**UV disinfection mobile robot: product brief**

**Who and why**
- Hospitals, care homes and schools run the robots with their own staff, and pay for repairs themselves.
- After cleaning, the robot drives through an empty room and disinfects surfaces with UV-C light.
- A mid-priced product; about 200 a year.

**Performance**
- Dose of 100 J/m² at 2 m within 10 minutes, ahead and to both sides.
- Drives at 0.5 m/s and finds its own way.
- Runs 3 hours with light and drives working.
- Holds and climbs a 5% ramp; crosses 10 mm door sills.

**Size and mass**
- At most 750 mm long, 560 mm wide and 950 mm high, to pass between bed and wall.
- At most 50 kg.

**People**
- UV-C harms eyes and skin. The light must go out, and stay out, when anyone is in the room or opens its door.
- The robot stops before it touches a person.
- Emergency stop to ISO 13850, at least 600 mm above the floor.
- Survives a person leaning on top (200 N down) and a push of 150 N against the front, 430 mm up, without tipping.

**Environment**
- Indoors, 10 to 35 °C, smooth floors that may be damp.
- Outside wiped daily with disinfectant.

**Upkeep**
- One technician changes a lamp within 15 minutes with ordinary hand tools.
- The battery is exchanged without tools, with the robot standing on its wheels.
- A robot without power can be wheeled away by one person.
- Worn parts can be replaced singly.

---

**What the brief asks in numbers**

I plan for 45 kg, or 441 N, with the centre of mass estimated 13 mm ahead of the middle. Two driven wheels stand in front and two castors behind, with 389 mm between their contacts.
- Each castor carries 441 × 157/389 / 2 = 89 N, and each drive wheel 132 N.
- A person leaning on top adds 53 N to each drive wheel, so it carries 185 N when the lean is central.
- The ramp takes 441 × 0.05 = 22 N, or 0.8 N m per wheel.

**Design decisions**

1. **Short tubes in a windowed turret.** Tall tubes give more light, but 900 mm tubes on a 530 mm body would stand 1.4 m high against a limit of 950 mm. Bare short tubes would meet the height, but a knock or a wet cloth could break them. I stand seven 11 W tubes, 212 mm long, on a 135 mm radius at 30° steps, from one side round the front to the other. A fluted aluminium reflector stands behind each. The pane is 3 mm fused quartz, since ordinary glass stops this light. It floats in a silicone channel without adhesive, so it can be replaced alone.

2. **Hub motors.** Geared motors would lie across the front of the chassis and resist being pushed by hand. A direct-drive motor inside each 140 mm wheel leaves 212 mm between the axle ends. It gives 3 N m rated and 8 N m peak; 68 rpm makes 0.5 m/s. The ramp needs 0.8 N m. A castor on a 10 mm sill needs a push of 89 × 26.5/30 = 79 N, so both together ask 5.5 N m of each motor.

3. **A wheel mounting that can be rebuilt.** The C45 axle stands still, and the aluminium hub turns on two 6003 bearings. A flanged steel sleeve carries the wheel's moment into a 4.76 mm steel bracket: 185 N × 70 mm = 13 N m, or 42 MPa across the brake screws' holes in its 90 mm web, against a yield of 235 MPa. Off-centre leaning, side loads and sill shocks have still to be added. The tyre is bonded to an aluminium ring that six screws hold on the hub; bonded to the hub itself, it would cost a hub at every change. A 4 N m spring-applied brake sits on each bracket. A handle at the rear lifts both brakes by cable, so a dead robot rolls.

4. **Two sprung castors.** One central castor needs no springs, but at the centre of mass the support would reach only 119 mm to each side; two give 186 mm. Four wheels need springs to keep the drives on an uneven floor. Each castor's slide moves 10 mm up and 4 mm down against two springs, about 81 N together. A sill pushes the wheel 129 mm below the guides' middle. Plain bushes at a friction of 0.15 would resist with some 120 N, more than the castor carries, so I use linear ball bushes on hardened 12 mm pins. Circlips hold them in the slide; bonded bushes would take the slide with them when they wear.

5. **A steel plate as datum.** The 4.76 mm base plate takes M5 threads directly and keeps weight low. Four 20 × 20 mm aluminium profiles, 400 mm long, carry the top deck. An aluminium shelf between them holds boards, computer and safety relay.

6. **The battery under the plate.** Three hours at 174 W need 522 Wh. A 25.6 V pack of 20 Ah would hold only 512 Wh, so I take 24 Ah, or 614 Wh: 32 cells of 6 Ah in a case of 340 × 136 × 76 mm. It slides out to the left after two thumb screws free the panel and one frees the strap.

7. **Formed shells.** At 200 a year, injection tools for shells this large would burden every robot, and bent sheet can't make the double curves. I form 3 mm ABS and ASA, then rout and paint. The body is made in two halves, bonded at the waist, so that each leaves its tool. Printed blocks and tabs behind the skin keep screws off the front and sides.

8. **Stopping for people.** Eight safety radars look through the shells. At 0.5 m/s the robot covers 80 mm in an estimated delay of 0.16 s. The brakes then give 2 × 4/0.07 = 114 N, which stops 45 kg in 49 mm. The near field reaches 300 mm. At the back, a soft safety edge leads the rigid parts by 30 mm. Alone it would stop the robot only by touch, so in slow docking, at 0.1 m/s, a rear field of 100 mm behind the edge stays on.

9. **Guarding the light separately.** The radars see 5 m, but the light harms farther off. A radio sentry at the door therefore works the same lamp guard. After any trip the lamps stay off until someone has checked the room and turned a key outside. The robot's software can't reset it.

10. **Cooling from above.** An 80 mm fan in the turret's rear wall blows past ballasts and tubes, and the air leaves downward through the open skirt. Its filter sits outside under a snap-on cover.

**How the pieces are made**
- Shells, panels, shoulders, turret: vacuum-formed, routed, painted.
- Base plate, brackets, battery tray and strap: laser-cut steel, bent where needed, powder-coated.
- Shelf, top deck, lamp deck, roof plate, rear panel, core wall and liner: laser-cut aluminium; all but the flat roof plate are bent, at inside radii no smaller than the sheet's thickness.
- Reflectors: one extrusion, sawn and tapped at both ends.
- Hubs, covers, tyre rings, axles, sleeves, pins, tail feet: turned, with seats bored or ground.
- Blocks, tabs, sensor cups: printed, which needs no tools.
- Bought: motor kits, brakes, drivers, castors, bearings, battery, lamps, ballasts, pane, sensors, safety relays and computer.

**Cables**
- Body and turret each hang on one keyed plug. The camera also has a USB lead to the computer, which must be unplugged before the body lifts.
- The rear controls stay on the frame, so their leads and the brake cables are never disturbed.
- Motor leads leave through the hollow axles. The harness holes in base plate, shelf and decks have grommets.

**Assembly**
1. Fit tail feet, castor guides and power units to the base plate.
2. Screw the posts to the shelf on a flat bench, then stand both on the plate.
3. Add battery tray, drives and floor sensors from below.
4. Fit boards, rear panel and top deck, and wire the open frame.
5. Lower the bonded body over it, screw it down and fit the panel well.
6. Bolt on the lamp unit, then fit tubes and upper sockets.
7. Slide in shoulders and pane; lower the turret.
8. Fit battery, strap and side panels.

For a lamp, two screws and a plug free the turret, the pane slides forward, and one screw frees the upper socket. Work on the boards is slower: turret, shoulders and well come off before the body lifts.

**Check against the brief**

The changes still named below aren't in the model that follows; the door holder holds up its release.
- Size: met, 664 × 501 × 823 mm over safety edge and light strips, against 750 × 560 × 950 mm.
- Mass: met on estimate, 45 kg, of which about 1 kg is cables, against 50 kg.
- Dose: to be tested. About four tubes face each side, at an estimated 2.6 W of UV-C each: 10.4/(4π × 2²) × 600 s = 124 J/m². The pane's loss, the lamps' ageing and the reflectors' gain aren't in this sum and must be worked out.
- Speed: met, 0.5 m/s takes 68 rpm of the motors' 410. Finding its way: to be tested.
- Running time: met with a new pack, 614/174 = 3.5 h against 3 h. Once ageing leaves it under 522 Wh, 85% of new, it falls short and must be replaced.
- Ramp: met, 0.8 N m against 3 N m to climb and 4 N m to hold.
- 10 mm sill: missed in general. The wheels need a grip of about 0.6, so on a damp floor, creeping or askew, the robot stalls. Square on and at speed is to be tested: the tail feet clear the sill by 5 mm, but strike it if the castor springs dip by more than 4 of their 10 mm. That dip has to be worked out, and the feet raised if it is larger. Will the buyer lay 5% wedges at the sills? Otherwise the wheels must be far larger, which takes a new chassis.
- Stop before contact: about 130 mm of the 300 mm field by calculation; to be tested, also on damp floors. In slow docking the robot covers 0.1 × 0.16 s = 16 mm and brakes in 2 mm, 18 mm of the 100 mm field; to be tested, also near walls.
- Light out for people: missed as long as nothing proves that the sentry stands at the right door. With it there, radars and sentry put the light out; to be tested. The lamps must stay off unless the sentry sits in a holder fixed at the door, whose code matches a tag that the robot reads in the room. How the two codes are compared, and reach the lamp guard without the robot's software, has to be worked out.
- Emergency stop: height met, 740 mm against 600 mm. The rest of ISO 13850 isn't shown: the stop circuit's performance level has to be worked out.
- Leaning: to be tested. Four padded pillars carry the cap, so the pane doesn't.
- Push: to be tested, for tipping and for the skin. The push makes 65 N m; on the estimated centre of mass the robot would tip over its castors at about 78 N m, with them swung forward and their springs at the stop. Two fixed feet under the tail, 280 mm behind the middle and 15 mm above the floor, raise this to about 441 × 0.28 = 123 N m.
- Temperature and disinfectant: to be tested.
- Lamp change: three screws and a plug; the time is to be tested.
- Battery without tools: met, three thumb screws and a plug.
- Wheeling without power: brake release provided; effort to be tested.
- Worn parts replaced singly: met for castors, pane, lamps, the castor guides' ball bushes and the tyres, which come off with their rings once the drive is taken down; to be tested for the wheel bearings, which are pressed in with locking compound; missed for the shell fittings, which are all bonded in place. May a shell with its fittings count as one spare? Otherwise a screwed seat has to be worked out for each.
- Cost: not costed; parts and labour at 200 a year have to be added up before release.

design.py (build123d, millimetres) builds the pieces and their assembly, and ends with product, the parts list, where each made piece names the folder of its shop programs. Its other words: bodies: what moves as one, the first standing still; joins: how the copies of a body hold; joints: a tree, each at 0 in the pose drawn; holds_by: the pair that keeps a setting, or hand, or load; stops: copies that meet at the end of a range; couples: gears, screws, belts and cables; rolls: how it runs on the floor; springs: their two ends; cables: drawn only; order: each copy with the way it comes from, and how far; show: about six seconds of the product at work; along: threaded on before the wire is fixed; yearly: how many are made in a year; spec: the ratings, loads, sizes and flows of such a product; drives: what moves each axis. Part 1 of 4:

FILE: design.py
"""Compact UV-C disinfection robot: two hub motors, two sprung castors, seven lamps behind a quartz window.

The robot faces -y; its left side is +x.
"""
import functools
import math

from build123d import *


# ---- Stock
WALL = 3  # formed shells
BASE_T, BRACKET_T, PLATE_T, TRAY_T = 4.76, 4.76, 3.04, 1.52
PANEL_T, MIRROR_T, BOARD_T = 1.9, 1.21, 1.6
PLATE_BEND, BRACKET_BEND, THIN_BEND = 4, 6, 2  # inside radii
CLEAR = {2: 2.4, 3: 3.4, 4: 4.5, 5: 5.5, 6: 6.6}  # clearance holes
CLINCH_HOLE = {3: 4.2, 4: 5.4, 5: 6.4}
PITCH = {3: 0.5, 4: 0.7, 5: 0.8, 6: 1, 12: 1.75}
GLUE = 0.05  # bond line
LEAD_IN = 0.5

# ---- Body
WIDTH, LENGTH, CORNER = 500, 630, 125
CORNER_X, CORNER_Y = WIDTH / 2 - CORNER, LENGTH / 2 - CORNER
SKIRT_Z, WAIST_Z, SEAM_Z, SEAM_GAP = 60, 325, 482, 1  # the body is formed in two halves and bonded at the waist
LOW_DRAFT, HIGH_DRAFT = 1, 2  # both halves are formed in hollow tools, and shrink away from them
TUCK_Z, TUCK_R = 110, 130
PANEL_LINE = [(-222, SKIRT_Z - 20, 0), (-161, 191, 62), (232, 212, 30), (250, 257, 12), (276, 257, 12), (276, SKIRT_Z - 20, 0)]  # y, z, radius
STRIP_H, STRIP_T, LED_H, LED_T = 16, 3, 10, 1.2
FRONT_STRIP_ARC, SIDE_STRIP_Y, SIDE_STRIP_ARC = 82, -178, 15
BAND_LOW, BAND_HIGH, BAND_INSET, BAND_GAP, BAND_HOLE = 30, 16, WALL + 0.6, 12, 8  # bonded behind the waist
DIFFUSER_H, DIFFUSER_R = STRIP_H - 0.2, CORNER - BAND_INSET + LED_T
CAMERA_Z, CAMERA_HOLE, CAMERA_RECESS, BEZEL_D, LENS_D = 429, 50, 55, 44, 31
CAMERA_BOARD, CAMERA_SCREWS, CAMERA_CUP_L = 68, 58, 16
SONAR_Z, SONAR_ANGLE, SONAR_HOLE, SONAR_RECESS, SONAR_D = 142, 21, 39, 44, 34
SONAR_THREAD, SONAR_SEAT = 30, 11  # M30 x 1.5
REAR_SONAR_Z, REAR_SONAR_ANGLE = 265, 30
EDGE, EDGE_Z, EDGE_HOLE = (250, 25, 35), 215, 6  # a safety edge across the tail, above the rear radar's field, leads all rigid parts by 30
BLOCK_W, BLOCK_L, BLOCK_H, BLOCK_HOLE, BLOCK_FOOT = 40, 33, 15, 25, 5
FITTING_HOLE, BLOCK_SLOT = 5.5, 8.5  # fittings are bonded in a fixture that copies the frame; wide holes and slots take up the forming's shrinkage
TAB_W, TAB_H, TAB_LAP, TURRET_TAB_T, TAB_PLAY = 30, 16, 8, 4.5, 0.3
RIB_Z, RIB_W, RIB_NOTCH = 461.5, 25, 10  # it stiffens the upper shell's rim

# ---- Frame
BASE_Z, BASE_CORNER = 125, 104
BASE_TOP = BASE_Z + BASE_T
WHEEL_BAY, SONAR_BAY, SONAR_BAY_FROM = [(168, -105), (240, -105), (240, -220), (168, -220)], 40, 74
POST, POST_L, POST_BORE, POST_THREAD, POST_SHIFT = 20, 400, 4.2, 16, 2  # the shelf spaces the posts, and their end screws shift in slots
POST_SLOT = [(3.1, 10), (3.1, 8.2), (5.5, 8.2), (5.5, 6.6), (2.9, 4)]  # slot 6
FRONT_POST, REAR_POST = (150, -135), (125, 165)
SHELF_Z, SHELF_W, SHELF_LIP, SHELF_SCREW_Z = 260, 458, 20, 225
SHELF_TOP = SHELF_Z + PANEL_T
DECK_Z = BASE_TOP + POST_L
DECK_TOP = DECK_Z + PLATE_T
DECK_OUTLINE = [(135, -224, 6), (180, -179, 6), (160, -140, 20), (160, 140, 20), (180, 179, 6), (135, 224, 6), (75, 250, 10)]  # its left half: x, y, radius
DECK_OPENING = 88  # the cooling air goes down through it
EAR_X, EAR_W, EAR_H, EAR_LAP, EAR_YS = 176.5, 24, 24, 17, (-80, 88)  # the turret's tabs slide down outside these ears
LUG_X, LUG_Y, LUG_L, WING_W = 204, -50, 70, 28
STANDOFF_L, STANDOFF_AT = 25, (60, 238)
APRON_BLOCK_XS, SIDE_BLOCK_YS, PANEL_BLOCK_YS = (60, 105), (-95, 120), (-50, 60)  # the rear blocks pass the rear panel as the body is lifted
GROMMET_HOLE, GROMMET_BORE = 25, 19
MOTOR_GROMMET, RELEASE_GROMMET, REAR_GROMMET, SHELF_GROMMET, CORE_GROMMET = (50, -170), (25, -135), (55, 92), (180, 15), (24, 72)
MIDDLE_GROMMET, TURRET_GROMMET = (0, 14), (-56, 164)
TAIL_FOOT_AT, TAIL_FOOT_D, TAIL_FOOT_Z = (135, 280), 20, 15  # behind the castors' sweep, and 5 above a sill

# ---- Shoulders and turret
SHOULDER_Z = DECK_TOP + STANDOFF_L + WALL
SHOULDER_SIDE, SHOULDER_FRONT, SHOULDER_REAR, SHOULDER_CORNER = 64, 108, 56, 82
SHOULDER_SPLIT_Y, SHOULDER_OPENING = -62, 98.5
TURRET_W, TURRET_L, TURRET_CORNER, TURRET_Y, TURRET_DRAFT = 356, 406, 95, 12, 3
TURRET_X, TURRET_DY = TURRET_W / 2 - TURRET_CORNER, TURRET_L / 2 - TURRET_CORNER
FOOT_Z, FLARE_Z, FLARE_R = SHOULDER_Z + 0.5, 576, 18
HEIGHT, CAP_R, CROWN_R = 823, 42, 360
SILL_Z, BROW_Z, WINDOW_END_Y, SILL_R, BROW_R = 581, 773, 90, 32, 20
GLASS_T, GLASS_INSET, GLASS_LAP = 3, WALL + 2, 6
SEAL_BASE, SEAL_BACK, SEAL_SQUEEZE = 2.5, 3, 0.5  # the pane floats in a soft channel between lamp deck and roof plate
BEAD_W, BEAD_T, BEAD_END = 10, 6.35, 50  # screwed rails behind the channel
STOP_Z = 740  # on the turret's rear wall; ISO 13850 asks for 600 or more
FAN_Z = 660  # the fan blows in through the rear wall, under a filter that is changed from outside
TURRET_SCREW_AT, TURRET_EAR = (62, 592), (20, 10, 194)  # x, z of two screws in the rear wall; their ears' width, top margin and root

# ---- Lamp unit
LAMP_D, LAMP_L, LAMP_CIRCLE, LAMP_STEP, LAMPS = 16, 212, 135, 30, 7
LAMP_PINS, LAMP_PIN_D, LAMP_PIN_L, LAMP_PLAY = 4.75, 2.3, 7, 1  # G5 cap, and its end play in the sockets
PILLAR_D, PILLAR_L, PILLAR_SQUARE, ROD_THREAD = 12.7, 36, 110, 12
FLOOR_Z = DECK_TOP + PILLAR_L
FLOOR_TOP = FLOOR_Z + PANEL_T
CORE_H = 209
ROOF_Z = FLOOR_TOP + CORE_H
ROOF_TOP = ROOF_Z + PANEL_T
FLOOR_CORNER, ROOF_CORNER, ROOF_OPENING = 91.5, 79.5, 186
LINER_X, LINER_FROM, LINER_BACK, LINER_BEND = 154, 80, 140, 40
ROOF_NOTCH = (90, 146)  # width and start: stop button and fan pass the roof plate
REFLECTOR_FACE = [(0, 120), (7, 120), (14, 122.4), (20, 122), (28, 125), (33.2, 124.6)]  # across, radial
REFLECTOR_T, PORT_R, PORT_D, PORT_THREAD = 2, 113, 3.3, 12
CORE_WALL = [(123, 35), (96, 124)]
WALL_TAB, WALL_TAB_H, WALL_TAB_X, WALL_SLOT = 12, 4, 45, (12.4, 1.5)
SOCKET_D, SOCKET_SPIGOT, SOCKET_H, SOCKET_EAR, SOCKET_FUNNEL = 24, 20, 16, 3, 4.6
TIE_ROD_AT = (92, 68)
REST_X, REST_YS, REST_PAD = 74, (-74, 90), (12, 3)  # four pillars with rubber pads carry the cap, so that glass and screws needn't
FAN, FAN_T, FAN_HOLES, FAN_BORE = 80, 25, 71.5, 76
FILTER, FILTER_T, FILTER_MAT, FILTER_WALL, FILTER_BARB = 83, 4, 4, 1.5, 0.5
BALLAST, BALLAST_HOLES, BALLAST_PITCH = (40, 150, 24), 162, 44
VENT, VENT_RADII = (30, 6), (135, 144)  # the cooling air comes down between the lamps
CORE_OUTLET, OUTLET, OUTLET_Y, OUTLET_PITCH = 40, (54, 8), 132, 60  # and leaves by the lamp deck, inside the core and behind it

# ---- Drive wheels; s runs outward along the axle from the middle of the tyre
WHEEL_D, WHEEL_W, TRACK, DRIVE_Y = 140, 40, 400, -170
HUB_D, HUB_FACE_D, TYRE_BORE, TYRE_LIP, TYRE_EDGE = 116, 91, 120, 2.5, 6  # the tyre's ring has a lip, screwed to the hub's face
HUB_IN, HUB_OUT, HUB_FLOOR, HUB_ROOM, HUB_BOSS = -20, 19, 14.5, 92, 44
MAGNET_D, MAGNET_BORE, MAGNET_S, POLES = 100, 88, (-13, 11), 20
STATOR_D, STATOR_BORE, STATOR_S, TEETH = 87, 50, (-12, 10), 18
AXLE_D, BEARING_D, BEARING_W = 17, 35, 10  # bearing 6003-2RS
JOURNAL_D, SLIP_BORE = AXLE_D - 0.012, AXLE_D + 0.02  # g6, on which the outer bearing's inner ring slides, and the bore of carrier and sleeve
SEAT_D = BEARING_D - 0.012  # M7: the outer rings turn under the load
OUTER_BEARING_S, INNER_BEARING_S = HUB_FLOOR - BEARING_W, -31.6
CIRCLIP_S, CIRCLIP_GROOVE, CIRCLIP_SLOT = INNER_BEARING_S + BEARING_W, 37, 1.6  # DIN 472 35 x 1.5: the inner bearing is the fixed one
AXLE_SLEEVE_D, AXLE_FLANGE = 22, (37, 3)  # the axle nut clamps the inner bearing's ring and this flanged sleeve to the bracket
WAVE_WASHER_OD, WAVE_WASHER_ID, WAVE_WASHER_T, WAVE_WASHER_HIGH = 24, 17.2, 0.25, 0.9  # 1.7 high when free, it preloads the bearings
COVER_FACE, COVER_BACK = -17, -24
LIP_D, LIP_W, LIP_S = 32, 7, INNER_BEARING_S - 8  # shaft seal 22 x 32 x 7
COVER_BOSS_S, SLEEVE_D, SLEEVE_BORE, SLEEVE_FLATS, SLEEVE_S = LIP_S - 2, 30, 23, 27, (-64, -44)
COVER_PCD, COVER_SCREWS, COVER_THREAD, SPIGOT_D = 108, 6, 9, MAGNET_D - 0.08
COLLAR_D, COLLAR_S, CARRIER_ROOM = 22, -7, 45
KEY, KEY_L, KEY_DEPTH, KEY_S = 5, 10, 3, -1.6
WEB_S, AXLE_END, AXLE_THREAD, AXLE_PITCH, AXLE_FLATS = -68, -94, 14, 1.5, 12
AXLE_STEP = WEB_S + 1.5  # clear of the bracket
LEAD_BORE, LEAD_HOLE, LEAD_S, LEAD_NOTCH, MOTOR_CABLE = 8, 7, -12, (12.7, 3), 6
SHEATH_S = LEAD_S - 8  # the motor cable's sheath ends here
BRAKE_D, BRAKE_L, BRAKE_PCD, BRAKE_FLANGE, BRAKE_DISC, BRAKE_PLATE = 87, 36, 72, 4, 6, 5
LEVER_R, LEVER_S, LEVER_SWING, LEVER_PIN = 62, WEB_S + 24, 10, 5  # the brake's hand release
BRACKET_W, BRACKET_FOOT, BRACKET_HOLES = 90, 56, (22, 60)
WEB_X = TRACK / 2 + WEB_S
BRACKET_HOLES_X = WEB_X - 35

# ---- Castors
CASTOR_D, CASTOR_W, CASTOR_TRAIL, CASTOR_X, CASTOR_Y = 80, 32, 24, 165, 195
CASTOR_H, STEM_D, STEM_L, STEM_HOLE, STEM_THREAD = 110, 12, 50, 28, 29
SPACER_D, SPACER_BORE = 22.2, 12.5  # drawn tight by the stem, it takes the bending
TRAVEL, DROOP, STOP_T, STOP_RING, BUFFER_H, BUFFER_STUD = 10, 4, 2, 27, 20, 18  # up and down from where the robot's weight leaves the slide
PIN_D, PIN_SPAN, PIN_THREAD = 12, 64, 14
BUSH_D, BUSH_L, BUSH_GROOVE = 21, 30, (23, 1.3, 20)  # linear ball bush LM12UU, 598 N static: a 10 mm sill puts 450 N on each pair
BUSH_SEAT, SPRING_SEAT = BUSH_D + 0.02, (24, 13, 2.5)  # a sliding seat; a washer keeps the spring off the bush's circlip
BUSH_CLIP = (22, 1.1)  # groove for DIN 472 21 x 1
PIN_SEAT, PIN_SEAT_L, PIN_SEAT_MOUTH, PIN_FLATS = 8, 4, 8.4, (10, 6)  # a spigot in a reamed hole places each pin, and flats hold it
SLIDE_W, SLIDE_L, SLIDE_H = 28.6, 94, 66
BUSH_SINK = SLIDE_H / 2 - BUSH_L  # two bushes meet in the middle, between circlips
SLIDE_Z = BASE_TOP + STOP_T + DROOP
BRIDGE_Z = SLIDE_Z + SLIDE_H + TRAVEL + BUFFER_H
SPRING_Z = SLIDE_Z + SLIDE_H + SPRING_SEAT[2]
SPACER_L = SLIDE_Z - CASTOR_H
SPRING_D, SPRING_WIRE, SPRING_COILS, SPRING_FREE = 17, 1.7, 5, 36  # a pair gives 81 N as drawn, against the robot's 76 to 88; 43 N on the lower stop and 176 N on the upper
BRIDGE_W, BRIDGE_SPAN, BRIDGE_FOOT, BRIDGE_HOLES = 42, 104, 28, (22, 140)

# ---- Electrics
BATTERY, BATTERY_Y, BATTERY_Z = (340, 136, 76), -22, 47  # it hangs under the base plate, and slides out behind the left panel
BATTERY_LEADS, BATTERY_LEAD_H, BATTERY_GRIP = (56, 42), 65, (20, 70, 16)
TRAY_W, TRAY_FLANGE, TRAY_LIP, TRAY_HOLES = 332, 24, (120, 22), (240, 166)
STRAP_Z, STRAP_W, STRAP_TONGUE, STRAP_SCREW_Y, PAD = 80, 36, (20, 4), 84, (110, 26, 10)
PAD_SQUEEZE = 3.3
STRAP_X = BATTERY[0] / 2 + PAD[2] - PAD_SQUEEZE
DRIVER, DRIVER_AT, DRIVER_HOLES = (84, 56, 30), (60, -243), 96
CONTACTOR, CONTACTOR_AT, CONTACTOR_HOLES = (40, 40, 48), (38, 205), 54
PRECHARGE, PRECHARGE_AT, PRECHARGE_HOLES = (28, 15, 14), (-38, 250), 38
CONVERTER, CONVERTER_AT, CONVERTER_HOLES = (110, 60, 25), (0, 0), 122
FUSE, FUSE_HOLES, FUSE_STUDS, MAIN_FUSE_AT, CHARGE_FUSE_AT = (56, 24, 22), 68, 36, (170, -90), (170, -62)  # behind the left panel
COUPLER, COUPLER_AT = (35, 81, 16, 48, 19), (125, 92)  # plug and socket, mated: width, length, height, the socket's length and its holes
BODY_LINK, BODY_LINK_AT, TURRET_LINK, TURRET_LINK_AT = (35, 70, 14, 40, 27), (-130, 88), (22, 44, 14, 26, 14), (0, 162)
CLIFF, CLIFF_AT, CLIFF_HOLES = (18, 11, 12), (197, 256), 26  # in the track of each drive tyre, and outside each castor
RADAR, RADAR_AT, RADAR_HOLES = (40, 16, 22), (152, 196), 50  # under the top deck's corners, with no metal before or below them
FLANK_RADAR_X, LOW_RADAR_Y = 150, 284  # two more under its sides, and one at each end of the base plate, where it sees feet
COMPUTER, COMPUTER_AT, COMPUTER_HOLES = (116, 110, 40), (-85, -55), 128
SAFETY, SAFETY_AT, SAFETY_HOLES = (110, 90, 40), (85, -65), 122
GUARD, GUARD_AT, GUARD_HOLES = (96, 70, 24), (68, -100), 108
RADIO, RADIO_AT, RADIO_HOLES, AERIAL = (80, 50, 24), (-68, -100), 92, (8, 50)
BOARD, BOARD_CORNER, BOARD_HOLES, BOARD_LIFT, TERMINAL_PITCH, HEADER_H = (130, 96), 3, (120, 86), 10, 7.5, 12
POWER_AT, CONTROL_AT = (85, 75), (-85, 75)
BOARD_Z = SHELF_Z + BOARD_LIFT
POWER_PLUGS = {"battery": (25, 31), "left": (45, -39), "right": (23, -39), "lamps": (1, -39), "computer": (-22, -39), "control": (-58, 5), "safety": (-41, -39), "charge": (-36, 41),
               "converter": (-1, 18.5)}
CONTROL_PLUGS = {"power": (58, 5), "bus": (-45, -40), "sonars": (-20, -40), "computer": (12, -40), "lights": (40, -40), "cliff": (-40, 40), "panel": (-12, 40), "guard": (14, 40), "fan": (40, 40)}
CHARGE_PITCH = 7.62
EAR_T = 3  # mounting ears of the bought units
REAR_Z, REAR_OPENING, REAR_CORNER, REAR_HOLES = 407, (196, 96), 8, (215, 80)
REAR_PANEL, REAR_PANEL_Y, REAR_FOOT, REAR_SCREWS = (204, 104), 262, 34, 70  # on the rear posts, so deep in the body that this lifts off past its controls
WELL_FLANGE, WELL_WALL, WELL_PLAY = (232, 124), 2.4, 1.5  # a well without wiring leads to it from the skin
BOSS_D, BOSS_H = 16, 10
RELEASE_AT, MAIN_AT, START_AT, CHARGE_AT, LCD_AT = (58, 8), (-63, 8), (17, 23), (-19, 23), (0, -20)
STOP_D, RELEASE_D, MAIN_D, START_D, CHARGE_D, PANEL_PLAY = 22, 22, 22, 19, 20, 0.3
STOP_RISE, STOP_TRAVEL = 39, 5
RELEASE_RISE, RELEASE_DEPTH, RELEASE_TRAVEL = 28, 45, 11
KEY_NOTCH = (3.2, 12.95)  # IEC 60947-5-1: it keeps a 22 mm device from turning
LCD_BOARD, LCD_BEZEL, LCD_WINDOW, LCD_HOLES, LCD_POST = (80, 36), (71.3, 24.3, 7.6), (66, 17), (75, 31), 8

UP, DOWN = (0, 0, 1), (0, 0, -1)
ON_FLOOR = (Align.CENTER, Align.CENTER, Align.MIN)
HANGING = (Align.CENTER, Align.CENTER, Align.MAX)
SIDES = (1, -1)  # left, right


# ======================================================================= helpers
def sin(angle):
    return math.sin(math.radians(angle))


def cos(angle):
    return math.cos(math.radians(angle))


def tan(angle):
    return math.tan(math.radians(angle))


def pair(x, y):
    """A place on the left and its twin on the right."""
    return [(x, y), (-x, y)]


def grid(dx, dy, at=(0, 0)):
    """The corners of a rectangle, or the ends of a line."""
    return sorted({(at[0] + i * dx / 2, at[1] + j * dy / 2) for i in SIDES for j in SIDES}, reverse=True)


def polar(radius, count, start=0):
    return [(radius * cos(start + 360 * k / count), radius * sin(start + 360 * k / count)) for k in range(count)]


def spots(points, z, way=UP):
    """Places at height z, upright or upside down."""
    return [Location((x, y, z), (0 if way == UP else 180, 0, 0)) for x, y in points]


def xy(place):
    return tuple(place.position)[:2]


def holes_of(places, span):
    """The two screws of a unit at each of these places, as places."""
    return [place * Pos(x, y) for place in places for x, y in grid(span, 0)]


def outline(corners):
    """A face from corners (x, y) or (x, y, radius)."""
    face = Face(Wire.make_polygon([c[:2] for c in corners]))
    for c in corners:
        if len(c) > 2 and c[2]:
            face = face.fillet_2d(c[2], [face.vertices().sort_by_distance(c[:2])[0]])
    return face if face.normal_at().Z > 0 else -face


def turned(profile):
    """A solid of revolution about z from corners (radius, z)."""
    return Solid.revolve(Plane.XZ * outline(profile), 360, Axis.Z)


def ring(outer, inner, low, high):
    return turned([(inner / 2, low), (outer / 2, low), (outer / 2, high), (inner / 2, high)])


def bent(middle, thickness, radius):
    """The section of a bent sheet from the corners of its middle line and the inside radius."""
    with BuildSketch(mode=Mode.PRIVATE) as section:
        with BuildLine():
            FilletPolyline(*middle, radius=radius + thickness / 2)
        trace(line_width=thickness)
    return section.sketch.clean()


def hat(span, foot, top, base, thickness, radius):
    """A hat section: inside span, length of the feet, and the middle heights of crown and feet."""
    x = (span + thickness) / 2
    return bent([(-x - foot, base), (-x, base), (-x, top), (x, top), (x, base), (x + foot, base)], thickness, radius)


def rounded_box(half, dx, dy):
    """A profile (distance from the corner's axis, z) carried round a rectangle with corners at dx, dy."""
    with BuildPart(mode=Mode.PRIVATE) as box:
        for sx, sy, turn in ((1, 1, 0), (-1, 1, 90), (-1, -1, 180), (1, -1, 270)):
            face = Pos(sx * dx, sy * dy) * Rot(0, 0, turn) * Plane.XZ.location * half
            revolve(face, Axis((sx * dx, sy * dy, 0), UP), 90)
            extrude(face, 2 * (dx if turn % 180 else dy), dir=(sin(turn), -cos(turn), 0))
        heights = [v.Y for v in half.vertices()]
        with Locations((0, 0, min(heights))):
            Box(2 * dx, 2 * dy, max(heights) - min(heights), align=ON_FLOOR)
    return box.part


def plan(radius, dx=CORNER_X, dy=CORNER_Y):
    """The plan of the body, or of the turret, at a given corner radius."""
    return outline([(sx * (dx + radius), sy * (dy + radius), radius) for sx, sy in ((1, 1), (-1, 1), (-1, -1), (1, -1))])


def discs(points, d):
    """Round faces at these places, to cut holes with."""
    return [Pos(x, y) * Face(Wire.make_circle(d / 2)) for x, y in points]


# ======================================================================= the skin
def body_radius(z, inset=0):
    """Corner radius of the body at height z, above the tuck."""
    return CORNER - inset - abs(z - WAIST_Z) * tan(HIGH_DRAFT if z > WAIST_Z else LOW_DRAFT)


@functools.cache
def lower_body(inset, bottom=SKIRT_Z, top=WAIST_Z):
    cx, cz = body_radius(TUCK_Z) - TUCK_R * cos(LOW_DRAFT), TUCK_Z + TUCK_R * sin(LOW_DRAFT)
    r = TUCK_R - inset
    knee, hem = (cx + r * cos(LOW_DRAFT), cz - r * sin(LOW_DRAFT)), (cx + math.sqrt(r * r - (cz - bottom) ** 2), bottom)
    with BuildSketch(mode=Mode.PRIVATE) as half:
        with BuildLine():
            Polyline(knee, (knee[0] + (top - knee[1]) * tan(LOW_DRAFT), top), (0, top), (0, bottom), hem)
            RadiusArc(hem, knee, -r)
        make_face()
    return rounded_box(half.face(), CORNER_X, CORNER_Y)


@functools.cache
def upper_body(inset, bottom=WAIST_Z, top=SEAM_Z - SEAM_GAP / 2):
    wall = [(CORNER - inset - (z - WAIST_Z) * tan(HIGH_DRAFT), z) for z in (bottom, top)]
    return rounded_box(outline([(0, bottom), *wall, (0, top)]), CORNER_X, CORNER_Y)


def shoulder_section(angle, inset):
    """The shoulder's plan at this angle of its quarter ellipse."""
    low = SEAM_Z + SEAM_GAP / 2
    r, u = body_radius(low, inset), 1 - cos(angle)
    x = CORNER_X + r - (SHOULDER_SIDE - inset) * u
    front, rear = (CORNER_Y + r - (reach - inset) * u for reach in (SHOULDER_FRONT, SHOULDER_REAR))
    corner = r + (SHOULDER_CORNER - r) * u
    face = outline([(x, rear, corner), (-x, rear, corner), (-x, -front, corner), (x, -front, corner)])
    return Pos(0, 0, low + (SHOULDER_Z - inset - low) * sin(angle)) * face


@functools.cache
def shoulder_body(inset):
    return Solid.make_loft([shoulder_section(angle, inset).outer_wire() for angle in range(0, 91, 10)])


def turret_radius(z, inset=0):
    return TURRET_CORNER - inset - (z - SILL_Z) * tan(TURRET_DRAFT)


@functools.cache
def turret_body(inset, bottom=FOOT_Z):
    """Flared foot, tapered wall, rounded cap and a slight crown."""
    cx, cz = turret_radius(FLARE_Z) + FLARE_R * cos(TURRET_DRAFT), FLARE_Z + FLARE_R * sin(TURRET_DRAFT)
    flare, crown = FLARE_R + inset, CROWN_R - inset
    knee, foot = (cx - flare * cos(TURRET_DRAFT), cz - flare * sin(TURRET_DRAFT)), (cx - math.sqrt(flare**2 - (cz - bottom) ** 2), bottom)
    x = turret_radius(HEIGHT, inset)
    for _ in range(4):  # where wall and crown meet
        z = HEIGHT - CROWN_R + math.sqrt(crown**2 - x * x)
        x = knee[0] - (z - knee[1]) * tan(TURRET_DRAFT)
    with BuildSketch(mode=Mode.PRIVATE) as half:
        with BuildLine():
            Polyline((0, HEIGHT - inset), (0, bottom), foot)
            RadiusArc(foot, knee, flare)
            Line(knee, (x, z))
            TangentArc((0, HEIGHT - inset), (x, z), tangent=(1, 0))
        make_face()
        fillet(half.vertices().sort_by_distance((x, z))[0], CAP_R - inset)
    return rounded_box(half.face(), TURRET_X, TURRET_DY)


def turret_sleeve(outer, inner):
    """A tapered sleeve behind the window, between two insets from the turret's face."""
    low, high = FLOOR_Z, ROOF_TOP
    solids = [rounded_box(outline([(0, low), (turret_radius(low, i), low), (turret_radius(high, i), high), (0, high)]), TURRET_X, TURRET_DY) for i in (outer, inner)]
    return solids[0] - solids[1]


def window_outline(grow=0):
    """The window from the side (y, z), in the turret's coordinates."""
    end, low, high = WINDOW_END_Y - TURRET_Y + grow, SILL_Z - grow, BROW_Z + grow
    return outline([(-TURRET_L, low), (end, low, SILL_R + grow), (end, high, BROW_R + grow), (-TURRET_L, high)])


def pane_outline(grow=0):
    """The pane from the side (y, z), in the turret's coordinates."""
    end, edge = WINDOW_END_Y - TURRET_Y + GLASS_LAP + grow, SEAL_BASE - SEAL_SQUEEZE - grow
    low, high = FLOOR_TOP + edge, ROOF_Z - edge
    return outline([(-TURRET_L, low), (end, low, SILL_R + GLASS_LAP + grow), (end, high, BROW_R + GLASS_LAP + grow), (-TURRET_L, high)])


def panel_outline(grow):
    """The side panel from the side (y, z)."""
    return Face(outline(PANEL_LINE).outer_wire().offset_2d(grow, Kind.INTERSECTION))


def light_run(side, radius):
    """The middle line of a light strip as a list of edges, lines and arcs: the front one (side 0) or the left one."""
    def on_corner(sx, sy, angle):
        return Vector(sx * (CORNER_X + radius * cos(angle)), sy * (CORNER_Y + radius * sin(angle)))

    if side == 0:
        end, mid = 90 - FRONT_STRIP_ARC, 90 - FRONT_STRIP_ARC / 2
        left, right = ([on_corner(sx, -1, a) for a in (end, mid, 90)] for sx in SIDES)
        return [Edge.make_three_point_arc(*left), Edge.make_line(left[2], right[2]), Edge.make_three_point_arc(*right[::-1])]
    rear = [on_corner(1, 1, a) for a in (0, SIDE_STRIP_ARC / 2, SIDE_STRIP_ARC)]
    return [Edge.make_line((CORNER_X + radius, SIDE_STRIP_Y), rear[0]), Edge.make_three_point_arc(*rear)]


def light_bar(side, inset, thickness, height):
    """A bar with round ends along the waist, about z = 0; its back lies `inset` inside the body's face."""
    run = light_run(side, CORNER - inset + thickness / 2)
    with BuildPart(mode=Mode.PRIVATE) as bar:
        with BuildSketch(Plane.XY.offset(-height / 2)):
            trace(run, line_width=thickness)
        extrude(amount=height, dir=UP)
        ends = [bar.faces().sort_by_distance(p)[0] for p in (run[0] @ 0, run[-1] @ 1)]
        fillet([e for face in ends for e in face.edges() if abs(e.center().Z) > 1], height / 2 - 0.05)
    return bar.part


SIDE_LIGHTS = [Location((0, 0, WAIST_Z), (0, turn, 0)) for turn in (0, 180)]


def light_slots():
    depth = WALL + 3
    return [Pos(0, 0, WAIST_Z) * light_bar(0, depth - 1.5, depth, STRIP_H), *(place * light_bar(1, depth - 1.5, depth, STRIP_H) for place in SIDE_LIGHTS)]


def on_wall(turn, along, z, inset=0, lean=True):
    """A place on a flat of the body, z outward and y up; turn 0 is the front, 90 the left side."""
    reach = (CORNER_X if turn % 180 else CORNER_Y) + body_radius(z, inset)
    slope = (-HIGH_DRAFT if z > WAIST_Z else LOW_DRAFT) * lean
    return Rot(0, 0, turn) * Location((along, -reach, z), (90 + slope, 0, 0))


def on_turret(x, z):
    """A place on the turret's rear wall, z outward and y up, in the turret's coordinates."""
    return Rot(0, 0, 180) * Location((-x, -TURRET_DY - turret_radius(z), z), (90 - TURRET_DRAFT, 0, 0))


CAMERA_PLACE = on_wall(0, 0, CAMERA_Z)
REAR_PLACE = on_wall(180, 0, REAR_Z)
SONAR_PLACES = [Rot(0, 0, turn) * Location((s * CORNER_X, -CORNER_Y, z), (0, 0, s * angle)) * Location((0, -body_radius(z), 0), (90 + LOW_DRAFT, 0, 0))
                for turn, z, angle in ((0, SONAR_Z, SONAR_ANGLE), (180, REAR_SONAR_Z, REAR_SONAR_ANGLE)) for s in SIDES]
EDGE_PLACE = on_wall(180, 0, EDGE_Z)
PANEL_FACE = Rot(0, 0, 180) * Location((0, -REAR_PANEL_Y, REAR_Z), (90, 0, 0))
STOP_PLACE, FAN_PLACE = on_turret(0, STOP_Z), on_turret(0, FAN_Z)
TURRET_SCREWS = [on_turret(x, z) for x, z in pair(*TURRET_SCREW_AT)]


def recess(hole, mouth):
    """A countersunk hole through the wall, below z = 0."""
    return turned([(0, 1), (mouth / 2 + 1, 1), (hole / 2, (hole - mouth) / 2), (hole / 2, -3 * WALL), (0, -3 * WALL)])


def make_lower_shell():
    with BuildPart() as shell:
        add(lower_body(0))
        add(lower_body(WALL), mode=Mode.SUBTRACT)
        extrude(Plane.YZ * panel_outline(SEAM_GAP / 2), WIDTH, both=True, mode=Mode.SUBTRACT)
        add(light_slots(), mode=Mode.SUBTRACT)
        with Locations(*SONAR_PLACES):
            add(recess(SONAR_HOLE, SONAR_RECESS), mode=Mode.SUBTRACT)
        with Locations(EDGE_PLACE):  # for the safety edge's lead
            Cylinder(EDGE_HOLE / 2, 4 * WALL, mode=Mode.SUBTRACT)
    return shell.part


def make_upper_shell():
    with BuildPart() as shell:
        add(upper_body(0))
        add(upper_body(WALL), mode=Mode.SUBTRACT)
        add(light_slots(), mode=Mode.SUBTRACT)
        add(CAMERA_PLACE * recess(CAMERA_HOLE, CAMERA_RECESS), mode=Mode.SUBTRACT)
        with BuildSketch(Plane.XZ.offset(-LENGTH / 2)):  # for the panel well
            with Locations((0, REAR_Z)):
                RectangleRounded(*REAR_OPENING, REAR_CORNER)
        extrude(amount=20, mode=Mode.SUBTRACT)
        with BuildSketch(Plane(REAR_PLACE)):
            add(discs(grid(*REAR_HOLES), CLEAR[4]))
        extrude(amount=2 * WALL, both=True, mode=Mode.SUBTRACT)
    return shell.part


def side_panel(side):
    with BuildPart() as panel:
        add(lower_body(0))
        add(lower_body(WALL), mode=Mode.SUBTRACT)
        extrude(Plane.YZ * panel_outline(-SEAM_GAP / 2), WIDTH, dir=(1, 0, 0), mode=Mode.INTERSECT)
        if side < 0:
            mirror(about=Plane.YZ, mode=Mode.REPLACE)
    return panel.part


def make_left_panel():
    return side_panel(1)


def make_right_panel():
    return side_panel(-1)


def shoulder_opening():
    return Pos(0, TURRET_Y) * plan(SHOULDER_OPENING, TURRET_X, TURRET_DY)


def shoulder(way):
    """The part of the shoulder in front of (-1) or behind (1) the split."""
    with BuildPart() as shell:
        add(shoulder_body(0))
        add(shoulder_body(WALL), mode=Mode.SUBTRACT)
        extrude(Pos(0, 0, DECK_TOP) * shoulder_opening(), 50, mode=Mode.SUBTRACT)
        split(bisect_by=Plane((0, SHOULDER_SPLIT_Y + way * SEAM_GAP / 2, 0), z_dir=(0, way, 0)))
        if way > 0:
            extrude(Pos(0, 0, DECK_TOP) * Sketch(discs(pair(*STANDOFF_AT), CLEAR[4])), 50, mode=Mode.SUBTRACT)
    return shell.part


def make_front_shoulder():
    return shoulder(-1)


def make_rear_shoulder():
    return shoulder(1)


STOP_HOLE_Z, FAN_HOLE_Z = (z - WALL / 2 * sin(TURRET_DRAFT) for z in (STOP_Z, FAN_Z))
FAN_FIXINGS = [FAN_PLACE * Pos(x, y) for x, y in grid(FAN_HOLES, FAN_HOLES)]
TURRET_HOLES = {CLEAR[4]: FAN_FIXINGS, FITTING_HOLE: TURRET_SCREWS}


def make_turret():
    with BuildPart() as turret:
        add(turret_body(0))
        add(turret_body(WALL), mode=Mode.SUBTRACT)
        extrude(Plane.YZ * window_outline(), TURRET_W, both=True, mode=Mode.SUBTRACT)
        with BuildSketch(Plane.XZ.offset(-TURRET_L / 2)):
            add(discs([(0, FAN_HOLE_Z)], FAN_BORE))
            with Locations((0, STOP_HOLE_Z)):  # for the stop button and its key
                Circle((STOP_D + PANEL_PLAY) / 2)
                SlotCenterPoint((0, KEY_NOTCH[1] / 2), (0, KEY_NOTCH[1]), KEY_NOTCH[0])
        extrude(amount=20, mode=Mode.SUBTRACT)
        for d, places in TURRET_HOLES.items():
            with Locations(*places):
                Cylinder(d / 2, 4 * WALL, mode=Mode.SUBTRACT)
    return turret.part


def make_window():
    with BuildPart() as glass:
        add(turret_sleeve(GLASS_INSET, GLASS_INSET + GLASS_T))
        extrude(Plane.YZ * pane_outline(), TURRET_W, both=True, mode=Mode.INTERSECT)
    return glass.part


def make_window_seal():
    """A channel round the pane's edge, without adhesive. The turret closes on its outer leg; with the turret off, pane and channel slide out forward."""
    pane = make_window()
    with BuildPart() as seal:
        add(turret_sleeve(WALL + 0.02, GLASS_INSET + GLASS_T + SEAL_BACK))
        extrude(Plane.YZ * pane_outline(SEAL_BASE), TURRET_W, both=True, mode=Mode.INTERSECT)
        extrude(Plane.YZ * window_outline(-1), TURRET_W, both=True, mode=Mode.SUBTRACT)  # a dark line shows round the pane
        add(pane, mode=Mode.SUBTRACT)
    return seal.part


# ======================================================================= fittings of the shells
def make_waist_band():
    r, x = CORNER - BAND_INSET - WALL, CORNER_X + CORNER - BAND_INSET - WALL / 2
    y = CORNER_Y + r + WALL / 2
    with BuildPart() as band:
        extrude(bent([(BAND_GAP / 2, -y), (x, -y), (x, y), (BAND_GAP / 2, y)], WALL, r), BAND_LOW + BAND_HIGH, dir=UP)
        with Locations(Location((x, 0, BAND_LOW), (0, 90, 0))):  # for the side strip's lead
            Cylinder(BAND_HOLE / 2, 2 * WALL, mode=Mode.SUBTRACT)
    return band.part


def make_front_diffuser():
    return light_bar(0, CORNER - DIFFUSER_R, STRIP_T, DIFFUSER_H)


def make_side_diffuser():
    return light_bar(1, CORNER - DIFFUSER_R, STRIP_T, DIFFUSER_H)


def make_front_led_strip():
    return light_bar(0, BAND_INSET, LED_T, LED_H)


def make_side_led_strip():
    return light_bar(1, BAND_INSET, LED_T, LED_H)


def make_shell_block():
    """Bonded to a shell by its face at y = 0, and screwed down by its foot."""
    with BuildPart() as block:
        with BuildSketch(Plane.YZ):
            add(outline([(0, 0), (BLOCK_L, 0), (BLOCK_L, BLOCK_FOOT), (6, BLOCK_H), (0, BLOCK_H)]))
        extrude(amount=BLOCK_W / 2, both=True)
        with Locations((0, 4 + BLOCK_L / 2, BLOCK_FOOT)):
            Box(BLOCK_W - 8, BLOCK_L, BLOCK_H, align=ON_FLOOR, mode=Mode.SUBTRACT)
        with BuildSketch():
            with Locations((0, BLOCK_HOLE)):
                SlotOverall(BLOCK_SLOT, FITTING_HOLE, rotation=90)
        extrude(amount=BLOCK_H, mode=Mode.SUBTRACT)
    return block.part


def make_seam_tab():
    """Bonded behind an edge by its face at z = 0; the tongue, with a lead-in, lies behind the next shell."""
    with BuildPart() as tab:
        with BuildSketch(Plane.YZ):
            add(outline([(-TAB_H, 0), (0, 0), (0, -0.7), (TAB_LAP - 2, -0.7), (TAB_LAP + 1, -1.8), (TAB_LAP + 1, -3.6), (-TAB_H, -3.6)]))
        extrude(amount=TAB_W / 2, both=True)
    return tab.part


def make_turret_tab():
    """Bonded in the turret's flare; it hangs down outside an ear of the top deck, which takes side loads off the pane."""
    low, inner, out, top = DECK_TOP + EAR_H - EAR_LAP, EAR_X + TAB_PLAY, EAR_X + TURRET_TAB_T, FOOT_Z + 6
    with BuildPart() as tab:
        with BuildSketch(Plane.XZ):
            add(outline([(inner, FOOT_Z), (out, FOOT_Z), (out, top), (inner, top)]))
        extrude(amount=TAB_W / 2, both=True)
        add(turret_body(WALL + GLUE), mode=Mode.INTERSECT)
        with BuildSketch(Plane.XZ):
            add(outline([(inner + 2, low), (out, low), (out, FOOT_Z), (inner, FOOT_Z), (inner, low + 5)]))
        extrude(amount=TAB_W / 2, both=True)
    return tab.part


def make_shoulder_lug():
    """Bonded in the front shoulder; it lies on a wing of the top deck, and the rear shoulder laps over it."""
    low, inset = SEAM_Z + SEAM_GAP / 2, WALL + 2 * GLUE
    with BuildPart() as lug:
        with BuildSketch(Plane.XZ):
            with Locations((CORNER_X + body_radius(low) - SHOULDER_SIDE, low)):
                Ellipse(SHOULDER_SIDE - inset, SHOULDER_Z - low - inset)
            add(outline([(LUG_X - 10, DECK_TOP), (LUG_X + 19, DECK_TOP), (LUG_X + 19, SHOULDER_Z), (LUG_X - 10, SHOULDER_Z)]), mode=Mode.INTERSECT)
        extrude(amount=LUG_L / 2, both=True)
        with Locations((LUG_X, 0, DECK_TOP + BLOCK_FOOT)):
            Cylinder(6, 30, align=ON_FLOOR, mode=Mode.SUBTRACT)
            Cylinder(FITTING_HOLE / 2, 30, mode=Mode.SUBTRACT)
    return lug.part


def make_panel_boss():
    with BuildPart() as boss:
        add(ring(BOSS_D, 5, 0, BOSS_H))  # for a heat-set insert M4
    return boss.part


def make_panel_well():
    """It lines the body's rear opening as far as the rear panel, and comes out before the body is lifted."""
    width, height = (size - 2 * WELL_PLAY for size in REAR_OPENING)
    with BuildPart() as well:
        with BuildSketch():
            RectangleRounded(*WELL_FLANGE, 10)
            add(discs(grid(*REAR_HOLES), CLEAR[4]), mode=Mode.SUBTRACT)
        extrude(amount=WELL_WALL)
        with BuildSketch():
            RectangleRounded(width, height, REAR_CORNER)
        extrude(amount=REAR_PANEL_Y - LENGTH / 2)
        with BuildSketch():
            RectangleRounded(width - 2 * WELL_WALL, height - 2 * WELL_WALL, REAR_CORNER - WELL_WALL)
        extrude(amount=height, both=True, mode=Mode.SUBTRACT)
        split(bisect_by=Plane(REAR_PLACE.inverse() * PANEL_FACE * Pos(0, 0, WELL_PLAY)))
    return well.part


def make_camera_cup():
    with BuildPart() as cup:
        with BuildSketch():
            RectangleRounded(CAMERA_BOARD, CAMERA_HOLE + 10, 14)
        extrude(amount=-CAMERA_CUP_L)
        add(turned([(0, 0), (CAMERA_HOLE / 2, 0), (BEZEL_D / 2 + 0.2, -2.8), (BEZEL_D / 2 + 0.2, -CAMERA_CUP_L), (0, -CAMERA_CUP_L)]), mode=Mode.SUBTRACT)
        with Locations(*spots(grid(CAMERA_SCREWS, 0), -CAMERA_CUP_L)):  # heat-set inserts M3
            Cylinder(2, 9, align=ON_FLOOR, mode=Mode.SUBTRACT)
    return cup.part


def make_camera_bezel():
    back = -WALL - CAMERA_CUP_L
    with BuildPart() as bezel:
        add(turned([(LENS_D / 2 + 0.2, back - 1), (BEZEL_D / 2, back - 1), (BEZEL_D / 2, -3, 1), (LENS_D / 2 + 2.5, -3), (LENS_D / 2 + 0.2, -5)]))
        with BuildSketch(Plane.XY.offset(back)):  # flange
            RectangleRounded(CAMERA_BOARD, BEZEL_D + 6, 10)
            Circle(LENS_D / 2 + 0.2, mode=Mode.SUBTRACT)
            add(discs(grid(CAMERA_SCREWS, 0), CLEAR[3]), mode=Mode.SUBTRACT)
        extrude(amount=-3)
    return bezel.part


def make_camera():
    back = -WALL - CAMERA_CUP_L - 3
    with BuildPart() as camera:
        add(turned([(0, back), (LENS_D / 2, back), (LENS_D / 2, -3.5, 0.8), (LENS_D / 2 - 2.5, -3.5), (LENS_D / 2 - 4, -5.5), (0, -5.5)]))
        with BuildSketch(Plane.XZ):  # front lens
            with BuildLine():
                Polyline((0, -3.2), (0, -5.5), (LENS_D / 2 - 5, -5.5))
                TangentArc((0, -3.2), (LENS_D / 2 - 5, -5.5), tangent=(1, 0))
            make_face()
        revolve(axis=Axis.Z)
        with BuildSketch(Plane.XY.offset(back)):
            RectangleRounded(CAMERA_BOARD, 40, 4)
            add(discs(grid(CAMERA_SCREWS, 0), CLEAR[3]), mode=Mode.SUBTRACT)
        extrude(amount=-2)
        with Locations((0, 0, back - 2)):
            Box(38, 38, 14, align=HANGING)
    return camera.part


def make_sonar_cup():
    r = body_radius(SONAR_Z, WALL + GLUE)
    with BuildPart() as cup:
        add(turned([(SONAR_THREAD / 2 + 0.25, -SONAR_SEAT - 3), (SONAR_RECESS / 2 + 4, -SONAR_SEAT - 3), (SONAR_RECESS / 2 + 4, 0), (SONAR_HOLE / 2, 0),
                    (SONAR_HOLE / 2, -4), (SONAR_D / 2 + 0.3, -6.2), (SONAR_D / 2 + 0.3, -SONAR_SEAT), (SONAR_THREAD / 2 + 0.25, -SONAR_SEAT)]))
        with Locations(Location((0, 0, -WALL - GLUE - r), (90, 0, 0))):  # it fits the body's corner
            Cylinder(r, 80, mode=Mode.INTERSECT)
    return cup.part


def make_sonar():
    with BuildPart() as sonar:
        with BuildSketch(Plane.XZ):
            with BuildLine():
                Polyline((SONAR_D / 2, -5), (SONAR_D / 2, -SONAR_SEAT), (SONAR_THREAD / 2, -SONAR_SEAT), (SONAR_THREAD / 2, -42), (6, -42), (6, -48), (0, -48), (0, -1.5))
                TangentArc((0, -1.5), (SONAR_D / 2, -5), tangent=(1, 0))
            make_face()
        revolve(axis=Axis.Z)
    return sonar.part


def make_safety_edge():
    length, width, height = EDGE
    with BuildPart() as edge:
        with BuildSketch(Plane.YZ):
            add(outline([(-width / 2, 0), (width / 2, 0), (width / 2, height, width / 2 - 1), (-width / 2, height, width / 2 - 1)]))
        extrude(amount=length / 2, both=True)
    return edge.part


# ======================================================================= frame
POSTS = pair(*FRONT_POST) + pair(*REAR_POST)
TAIL_FEET = pair(*TAIL_FOOT_AT)
CASTORS = pair(CASTOR_X, CASTOR_Y)
PIN_SPOTS = [p for at in CASTORS for p in grid(0, PIN_SPAN, at)]
BRIDGE_SPOTS = [p for at in CASTORS for p in grid(*BRIDGE_HOLES, at)]
BRACKET_SPOTS = [p for at in pair(BRACKET_HOLES_X, DRIVE_Y) for p in grid(*BRACKET_HOLES, at)]
TRAY_SPOTS = grid(*TRAY_HOLES, (0, BATTERY_Y))
BASE_GROMMETS = pair(*MOTOR_GROMMET) + pair(*RELEASE_GROMMET) + pair(*REAR_GROMMET)
SHELF_GROMMETS, FLOOR_GROMMETS = [*pair(*SHELF_GROMMET), MIDDLE_GROMMET], [*pair(*CORE_GROMMET), TURRET_GROMMET]


def under(at, z, turn=0):
    """The place of a unit that hangs under a plate, turned in plan."""
    return Location((*at, z), (0, 0, turn)) * Rot(0, 180, 0)


def at_corners(at, z, angle):
    """Four hanging places whose y points outward, at this angle to the robot's axis: front left, rear left, rear right, front right."""
    return [under((sx * at[0], sy * at[1]), z, 90 - 90 * sy - sx * sy * angle) for sx, sy in ((1, -1), (1, 1), (-1, 1), (-1, -1))]


def coupler_holes(place, size):
    _, length, _, socket, holes = size
    return holes_of([place * Pos(0, (socket - length) / 2)], holes)


CLIFFS = at_corners(CLIFF_AT, BASE_Z, math.degrees(math.atan2(CLIFF_AT[0] - CORNER_X, CLIFF_AT[1] - CORNER_Y)))
RADARS = at_corners(RADAR_AT, DECK_Z, 45) + [under((s * FLANK_RADAR_X, 0), DECK_Z, -90 * s) for s in SIDES]
LOW_RADARS = [Rot(0, 0, turn) * Pos(0, LOW_RADAR_Y, BASE_TOP) for turn in (180, 0)]
GUARD_PLACE, RADIO_PLACE = under(GUARD_AT, DECK_Z), under(RADIO_AT, DECK_Z)

COUPLER_PLACE, BODY_LINK_PLACE = under(COUPLER_AT, BASE_Z, -90), under(BODY_LINK_AT, DECK_Z)
TURRET_LINK_PLACE = Location((*TURRET_LINK_AT, FLOOR_TOP), (0, 0, -90))  # in the turret's coordinates
PRECHARGE_PLACE, CONVERTER_PLACE = Pos(*PRECHARGE_AT, BASE_TOP), Pos(*CONVERTER_AT, BASE_TOP)
CLIFF_FIXINGS, PRECHARGE_FIXINGS = holes_of(CLIFFS, CLIFF_HOLES), holes_of([PRECHARGE_PLACE], PRECHARGE_HOLES)
RADAR_FIXINGS, LOW_RADAR_FIXINGS = holes_of(RADARS, RADAR_HOLES), holes_of(LOW_RADARS, RADAR_HOLES)
GUARD_FIXINGS = holes_of([GUARD_PLACE], GUARD_HOLES) + holes_of([RADIO_PLACE], RADIO_HOLES)
COUPLER_FIXINGS = coupler_holes(COUPLER_PLACE, COUPLER)
BODY_LINK_FIXINGS, TURRET_LINK_FIXINGS = coupler_holes(BODY_LINK_PLACE, BODY_LINK), coupler_holes(TURRET_LINK_PLACE, TURRET_LINK)
UNIT_SPOTS = ([p for at in pair(*DRIVER_AT) for p in grid(DRIVER_HOLES, 0, at)] + [p for at in pair(*CONTACTOR_AT) for p in grid(CONTACTOR_HOLES, 0, at)]
              + grid(FUSE_HOLES, 0, MAIN_FUSE_AT) + grid(FUSE_HOLES, 0, CHARGE_FUSE_AT) + grid(CONVERTER_HOLES, 0, CONVERTER_AT))
SHELF_UNIT_SPOTS = grid(COMPUTER_HOLES, 0, COMPUTER_AT) + grid(SAFETY_HOLES, 0, SAFETY_AT)
BOARD_SPOTS = grid(*BOARD_HOLES, POWER_AT) + grid(*BOARD_HOLES, CONTROL_AT)
PILLARS = grid(PILLAR_SQUARE, PILLAR_SQUARE, (0, TURRET_Y))


def block_place(turn, along, z, hanging=False):
    """A shell block that stands on, or hangs under, a plate at height z."""
    reach = (CORNER_X if turn % 180 else CORNER_Y) + body_radius(z - BLOCK_H * hanging, WALL + GLUE)
    return Rot(0, 0, turn) * Location((along, -reach, z), (0, 180 * hanging, 0))


APRON_BLOCKS = [block_place(turn, s * x, BASE_TOP) for turn, x in zip((0, 180), APRON_BLOCK_XS) for s in SIDES]
SIDE_BLOCKS = [block_place(90 * s, s * y, SHELF_TOP) for s in SIDES for y in SIDE_BLOCK_YS]
PANEL_BLOCKS = [block_place(90 * s, s * y, BASE_Z, True) for s in SIDES for y in PANEL_BLOCK_YS]


def block_holes(blocks):
    return [xy(place * Pos(0, BLOCK_HOLE)) for place in blocks]


BASE_TAPPED = {3: [xy(place) for place in CLIFF_FIXINGS + COUPLER_FIXINGS + LOW_RADAR_FIXINGS + PRECHARGE_FIXINGS], 4: UNIT_SPOTS + block_holes(APRON_BLOCKS),
               5: TRAY_SPOTS + BRIDGE_SPOTS + BRACKET_SPOTS + block_holes(PANEL_BLOCKS)}


def post_slots():
    with BuildSketch(mode=Mode.PRIVATE) as slots:
        with Locations(*POSTS):
            SlotCenterToCenter(POST_SHIFT, CLEAR[5], rotation=90)
    return slots.sketch


def make_rim_rib():
    """A flat ring, bonded on edge inside the upper shell; a driver reaches the block screws through its notches."""
    r = body_radius(RIB_Z + WALL, WALL + GLUE)
    with BuildPart() as rib:
        with BuildSketch():
            add(plan(r))
            add(plan(r - RIB_W), mode=Mode.SUBTRACT)
            with Locations(*[Pos(0, 0, -place.position.Z) * place * Pos(0, BLOCK_HOLE + RIB_NOTCH) for place in APRON_BLOCKS + SIDE_BLOCKS]):
                SlotCenterToCenter(2 * RIB_NOTCH, RIB_NOTCH, rotation=90, mode=Mode.SUBTRACT)
        extrude(amount=WALL)
    return rib.part


def make_base_plate():
    with BuildPart() as plate:
        with BuildSketch():
            add(plan(BASE_CORNER))
            for s in SIDES:
                add(outline([(s * x, y, 10) for x, y in WHEEL_BAY]), mode=Mode.SUBTRACT)
                with Locations(Location((s * CORNER_X, -CORNER_Y, 0), (0, 0, s * SONAR_ANGLE)) * Pos(0, -SONAR_BAY_FROM)):
                    RectangleRounded(SONAR_BAY, BASE_CORNER, 10, align=(Align.CENTER, Align.MAX), mode=Mode.SUBTRACT)
            add(post_slots(), mode=Mode.SUBTRACT)
            for points, d in ((PIN_SPOTS, PIN_SEAT), (CASTORS, STEM_HOLE), (TAIL_FEET, CLEAR[6]), (BASE_GROMMETS, GROMMET_HOLE), *((points, d) for d, points in BASE_TAPPED.items())):
                add(discs(points, d), mode=Mode.SUBTRACT)
        extrude(amount=BASE_T)
        with Locations(*spots(PIN_SPOTS, BASE_T)):
            Cone(0, PIN_SEAT_MOUTH / 2, PIN_SEAT_MOUTH / 2, align=HANGING, mode=Mode.SUBTRACT)
    return plate.part


def make_tail_foot():
    """It hangs under the base plate, and keeps the robot from tipping over its castors."""
    length = BASE_Z - TAIL_FOOT_Z
    with BuildPart() as foot:
        add(turned([(0, 0), (TAIL_FOOT_D / 2, 0), (TAIL_FOOT_D / 2, length, 5), (0, length)]))
        add(tapped_hole(6, ROD_THREAD), mode=Mode.SUBTRACT)
    return foot.part


def post_section():
    side = [(POST / 2, POST / 2, 1.5), *POST_SLOT, *((-x, y) for x, y in POST_SLOT[::-1])]
    return [(c[0] * cos(a) - c[1] * sin(a), c[0] * sin(a) + c[1] * cos(a), *c[2:]) for a in range(0, 360, 90) for c in side]


def make_post():
    with BuildPart() as post:
        extrude(outline(post_section()), POST_L)
        Cylinder(POST_BORE / 2, POST_L, align=ON_FLOOR, mode=Mode.SUBTRACT)
        with Locations((0, 0, POST_THREAD / 2), (0, 0, POST_L - POST_THREAD / 2)):
            Cylinder(2.5, POST_THREAD, mode=Mode.SUBTRACT)
    return post.part


SHELF_FRONT, SHELF_REAR = FRONT_POST[1] + POST / 2, REAR_POST[1] - POST / 2
SHELF_FIXINGS = [Location((x, y + math.copysign(POST / 2, -y), SHELF_SCREW_Z), (math.copysign(90, y), 0, 0)) for x, y in POSTS]  # on the posts' faces


def make_shelf():
    """It stands on four legs, which set its height and square the posts."""
    t = PANEL_T
    front, rear = SHELF_FRONT + t / 2, SHELF_REAR - t / 2
    with BuildPart() as shelf:
        extrude(Plane.YZ * bent([(front, -SHELF_LIP), (front, t / 2), (rear, t / 2), (rear, -SHELF_LIP)], t, THIN_BEND), SHELF_W / 2, both=True)
        with Locations(*spots(pair(FRONT_POST[0], front) + pair(REAR_POST[0], rear), -SHELF_LIP)):
            Box(POST, t, SHELF_Z - SHELF_LIP - BASE_TOP, align=HANGING)
        with BuildSketch():
            for points, d in ((SHELF_UNIT_SPOTS + block_holes(SIDE_BLOCKS), CLINCH_HOLE[4]), (BOARD_SPOTS, CLINCH_HOLE[3]), (SHELF_GROMMETS, GROMMET_HOLE)):
                add(discs(points, d))
        extrude(amount=t, mode=Mode.SUBTRACT)
        with Locations(*[Pos(0, 0, -SHELF_Z) * place for place in SHELF_FIXINGS]):
            Cylinder(CLEAR[4] / 2, 4 * t, mode=Mode.SUBTRACT)
    return shelf.part


DECK_GROMMETS = pair(CORE_GROMMET[0], TURRET_Y + CORE_GROMMET[1])


def make_top_deck():
    t, x = PLATE_T, EAR_X - PLATE_T / 2
    with BuildPart() as deck:
        with BuildSketch():
            add(outline(DECK_OUTLINE + [(-x, y, r) for x, y, r in DECK_OUTLINE[::-1]]))
            with Locations((0, LUG_Y)):
                RectangleRounded(2 * LUG_X + 22, WING_W, 6)
        extrude(amount=t)
        for y in EAR_YS:
            extrude(Plane.XZ.offset(-y) * bent([(-x, t + EAR_H), (-x, t / 2), (x, t / 2), (x, t + EAR_H)], t, PLATE_BEND), EAR_W / 2, both=True)
        with BuildSketch():
            add(post_slots())
            for points, d in ((PILLARS, CLEAR[6]), (pair(*STANDOFF_AT), CLEAR[4]), (DECK_GROMMETS, GROMMET_HOLE),
                              (pair(LUG_X, LUG_Y) + [xy(place) for place in GUARD_FIXINGS], CLINCH_HOLE[4]), ([xy(place) for place in RADAR_FIXINGS + BODY_LINK_FIXINGS], CLINCH_HOLE[3])):
                add(discs(points, d))
            with Locations((0, TURRET_Y)):
                RectangleRounded(DECK_OPENING, DECK_OPENING, 8)
        extrude(amount=t, mode=Mode.SUBTRACT)
    return deck.part


TRAY_WALL = BATTERY[1] / 2 + 1  # inside


def make_battery_tray():
    """A sleeve under the base plate, with a lip at its right end; at its mouth the strap hooks into the front wall and is screwed to an ear of the rear one."""
    t, y = TRAY_T, TRAY_WALL + TRAY_T / 2
    floor, lip, ear, level = BATTERY_Z - BASE_Z - t / 2, -(BATTERY[0] + t) / 2, STRAP_X - t / 2, STRAP_Z - BASE_Z
    with BuildPart() as tray:
        extrude(Plane.YZ * hat(2 * TRAY_WALL, TRAY_FLANGE, floor, -t / 2, t, THIN_BEND), TRAY_W / 2, both=True)
        extrude(Plane.XZ * bent([(lip, floor + TRAY_LIP[1]), (lip, floor), (0, floor)], t, THIN_BEND), TRAY_LIP[0] / 2, both=True)
        extrude(Pos(0, 0, level) * bent([(0, y), (ear, y), (ear, y + TRAY_FLANGE)], t, THIN_BEND), STRAP_W / 2, both=True)
        with Locations((0, -y, level)):
            Box(STRAP_X + PLATE_T + 5, t, STRAP_W, align=(Align.MIN, Align.CENTER, Align.CENTER))
        with Locations((STRAP_X + PLATE_T + 0.1, -y, level)):
            Box(PLATE_T + 1, t, STRAP_TONGUE[0] + 1, align=(Align.MAX, Align.CENTER, Align.CENTER), mode=Mode.SUBTRACT)
        with Locations(Location((ear, STRAP_SCREW_Y, level), (0, 90, 0))):
            Cylinder(CLINCH_HOLE[5] / 2, 2 * t, mode=Mode.SUBTRACT)
        extrude(discs(grid(*TRAY_HOLES), CLEAR[5]), -t, mode=Mode.SUBTRACT)
    return tray.part


def make_battery_strap():
    with BuildPart() as strap:
        with BuildSketch():
            with Locations((0, 1 - TRAY_WALL)):
                RectangleRounded(STRAP_W, 2 * TRAY_WALL + TRAY_FLANGE, 4, align=(Align.CENTER, Align.MIN))
                RectangleRounded(STRAP_TONGUE[0], 2 * (1 + STRAP_TONGUE[1]), 1.5)
            add(discs([(0, STRAP_SCREW_Y)], CLEAR[5]), mode=Mode.SUBTRACT)
        extrude(amount=PLATE_T)
    return strap.part


def make_battery_pad():
    with BuildPart() as pad:
        with BuildSketch():
            RectangleRounded(PAD[1], PAD[0], 4)
        extrude(amount=PAD[2])
    return pad.part


REAR_DEPTH, REAR_SPOTS = REAR_PANEL_Y - REAR_POST[1] - POST / 2, grid(2 * REAR_POST[0], REAR_SCREWS)
REAR_FIXINGS = [PANEL_FACE * place for place in spots(REAR_SPOTS, -REAR_DEPTH)]  # on the posts' faces
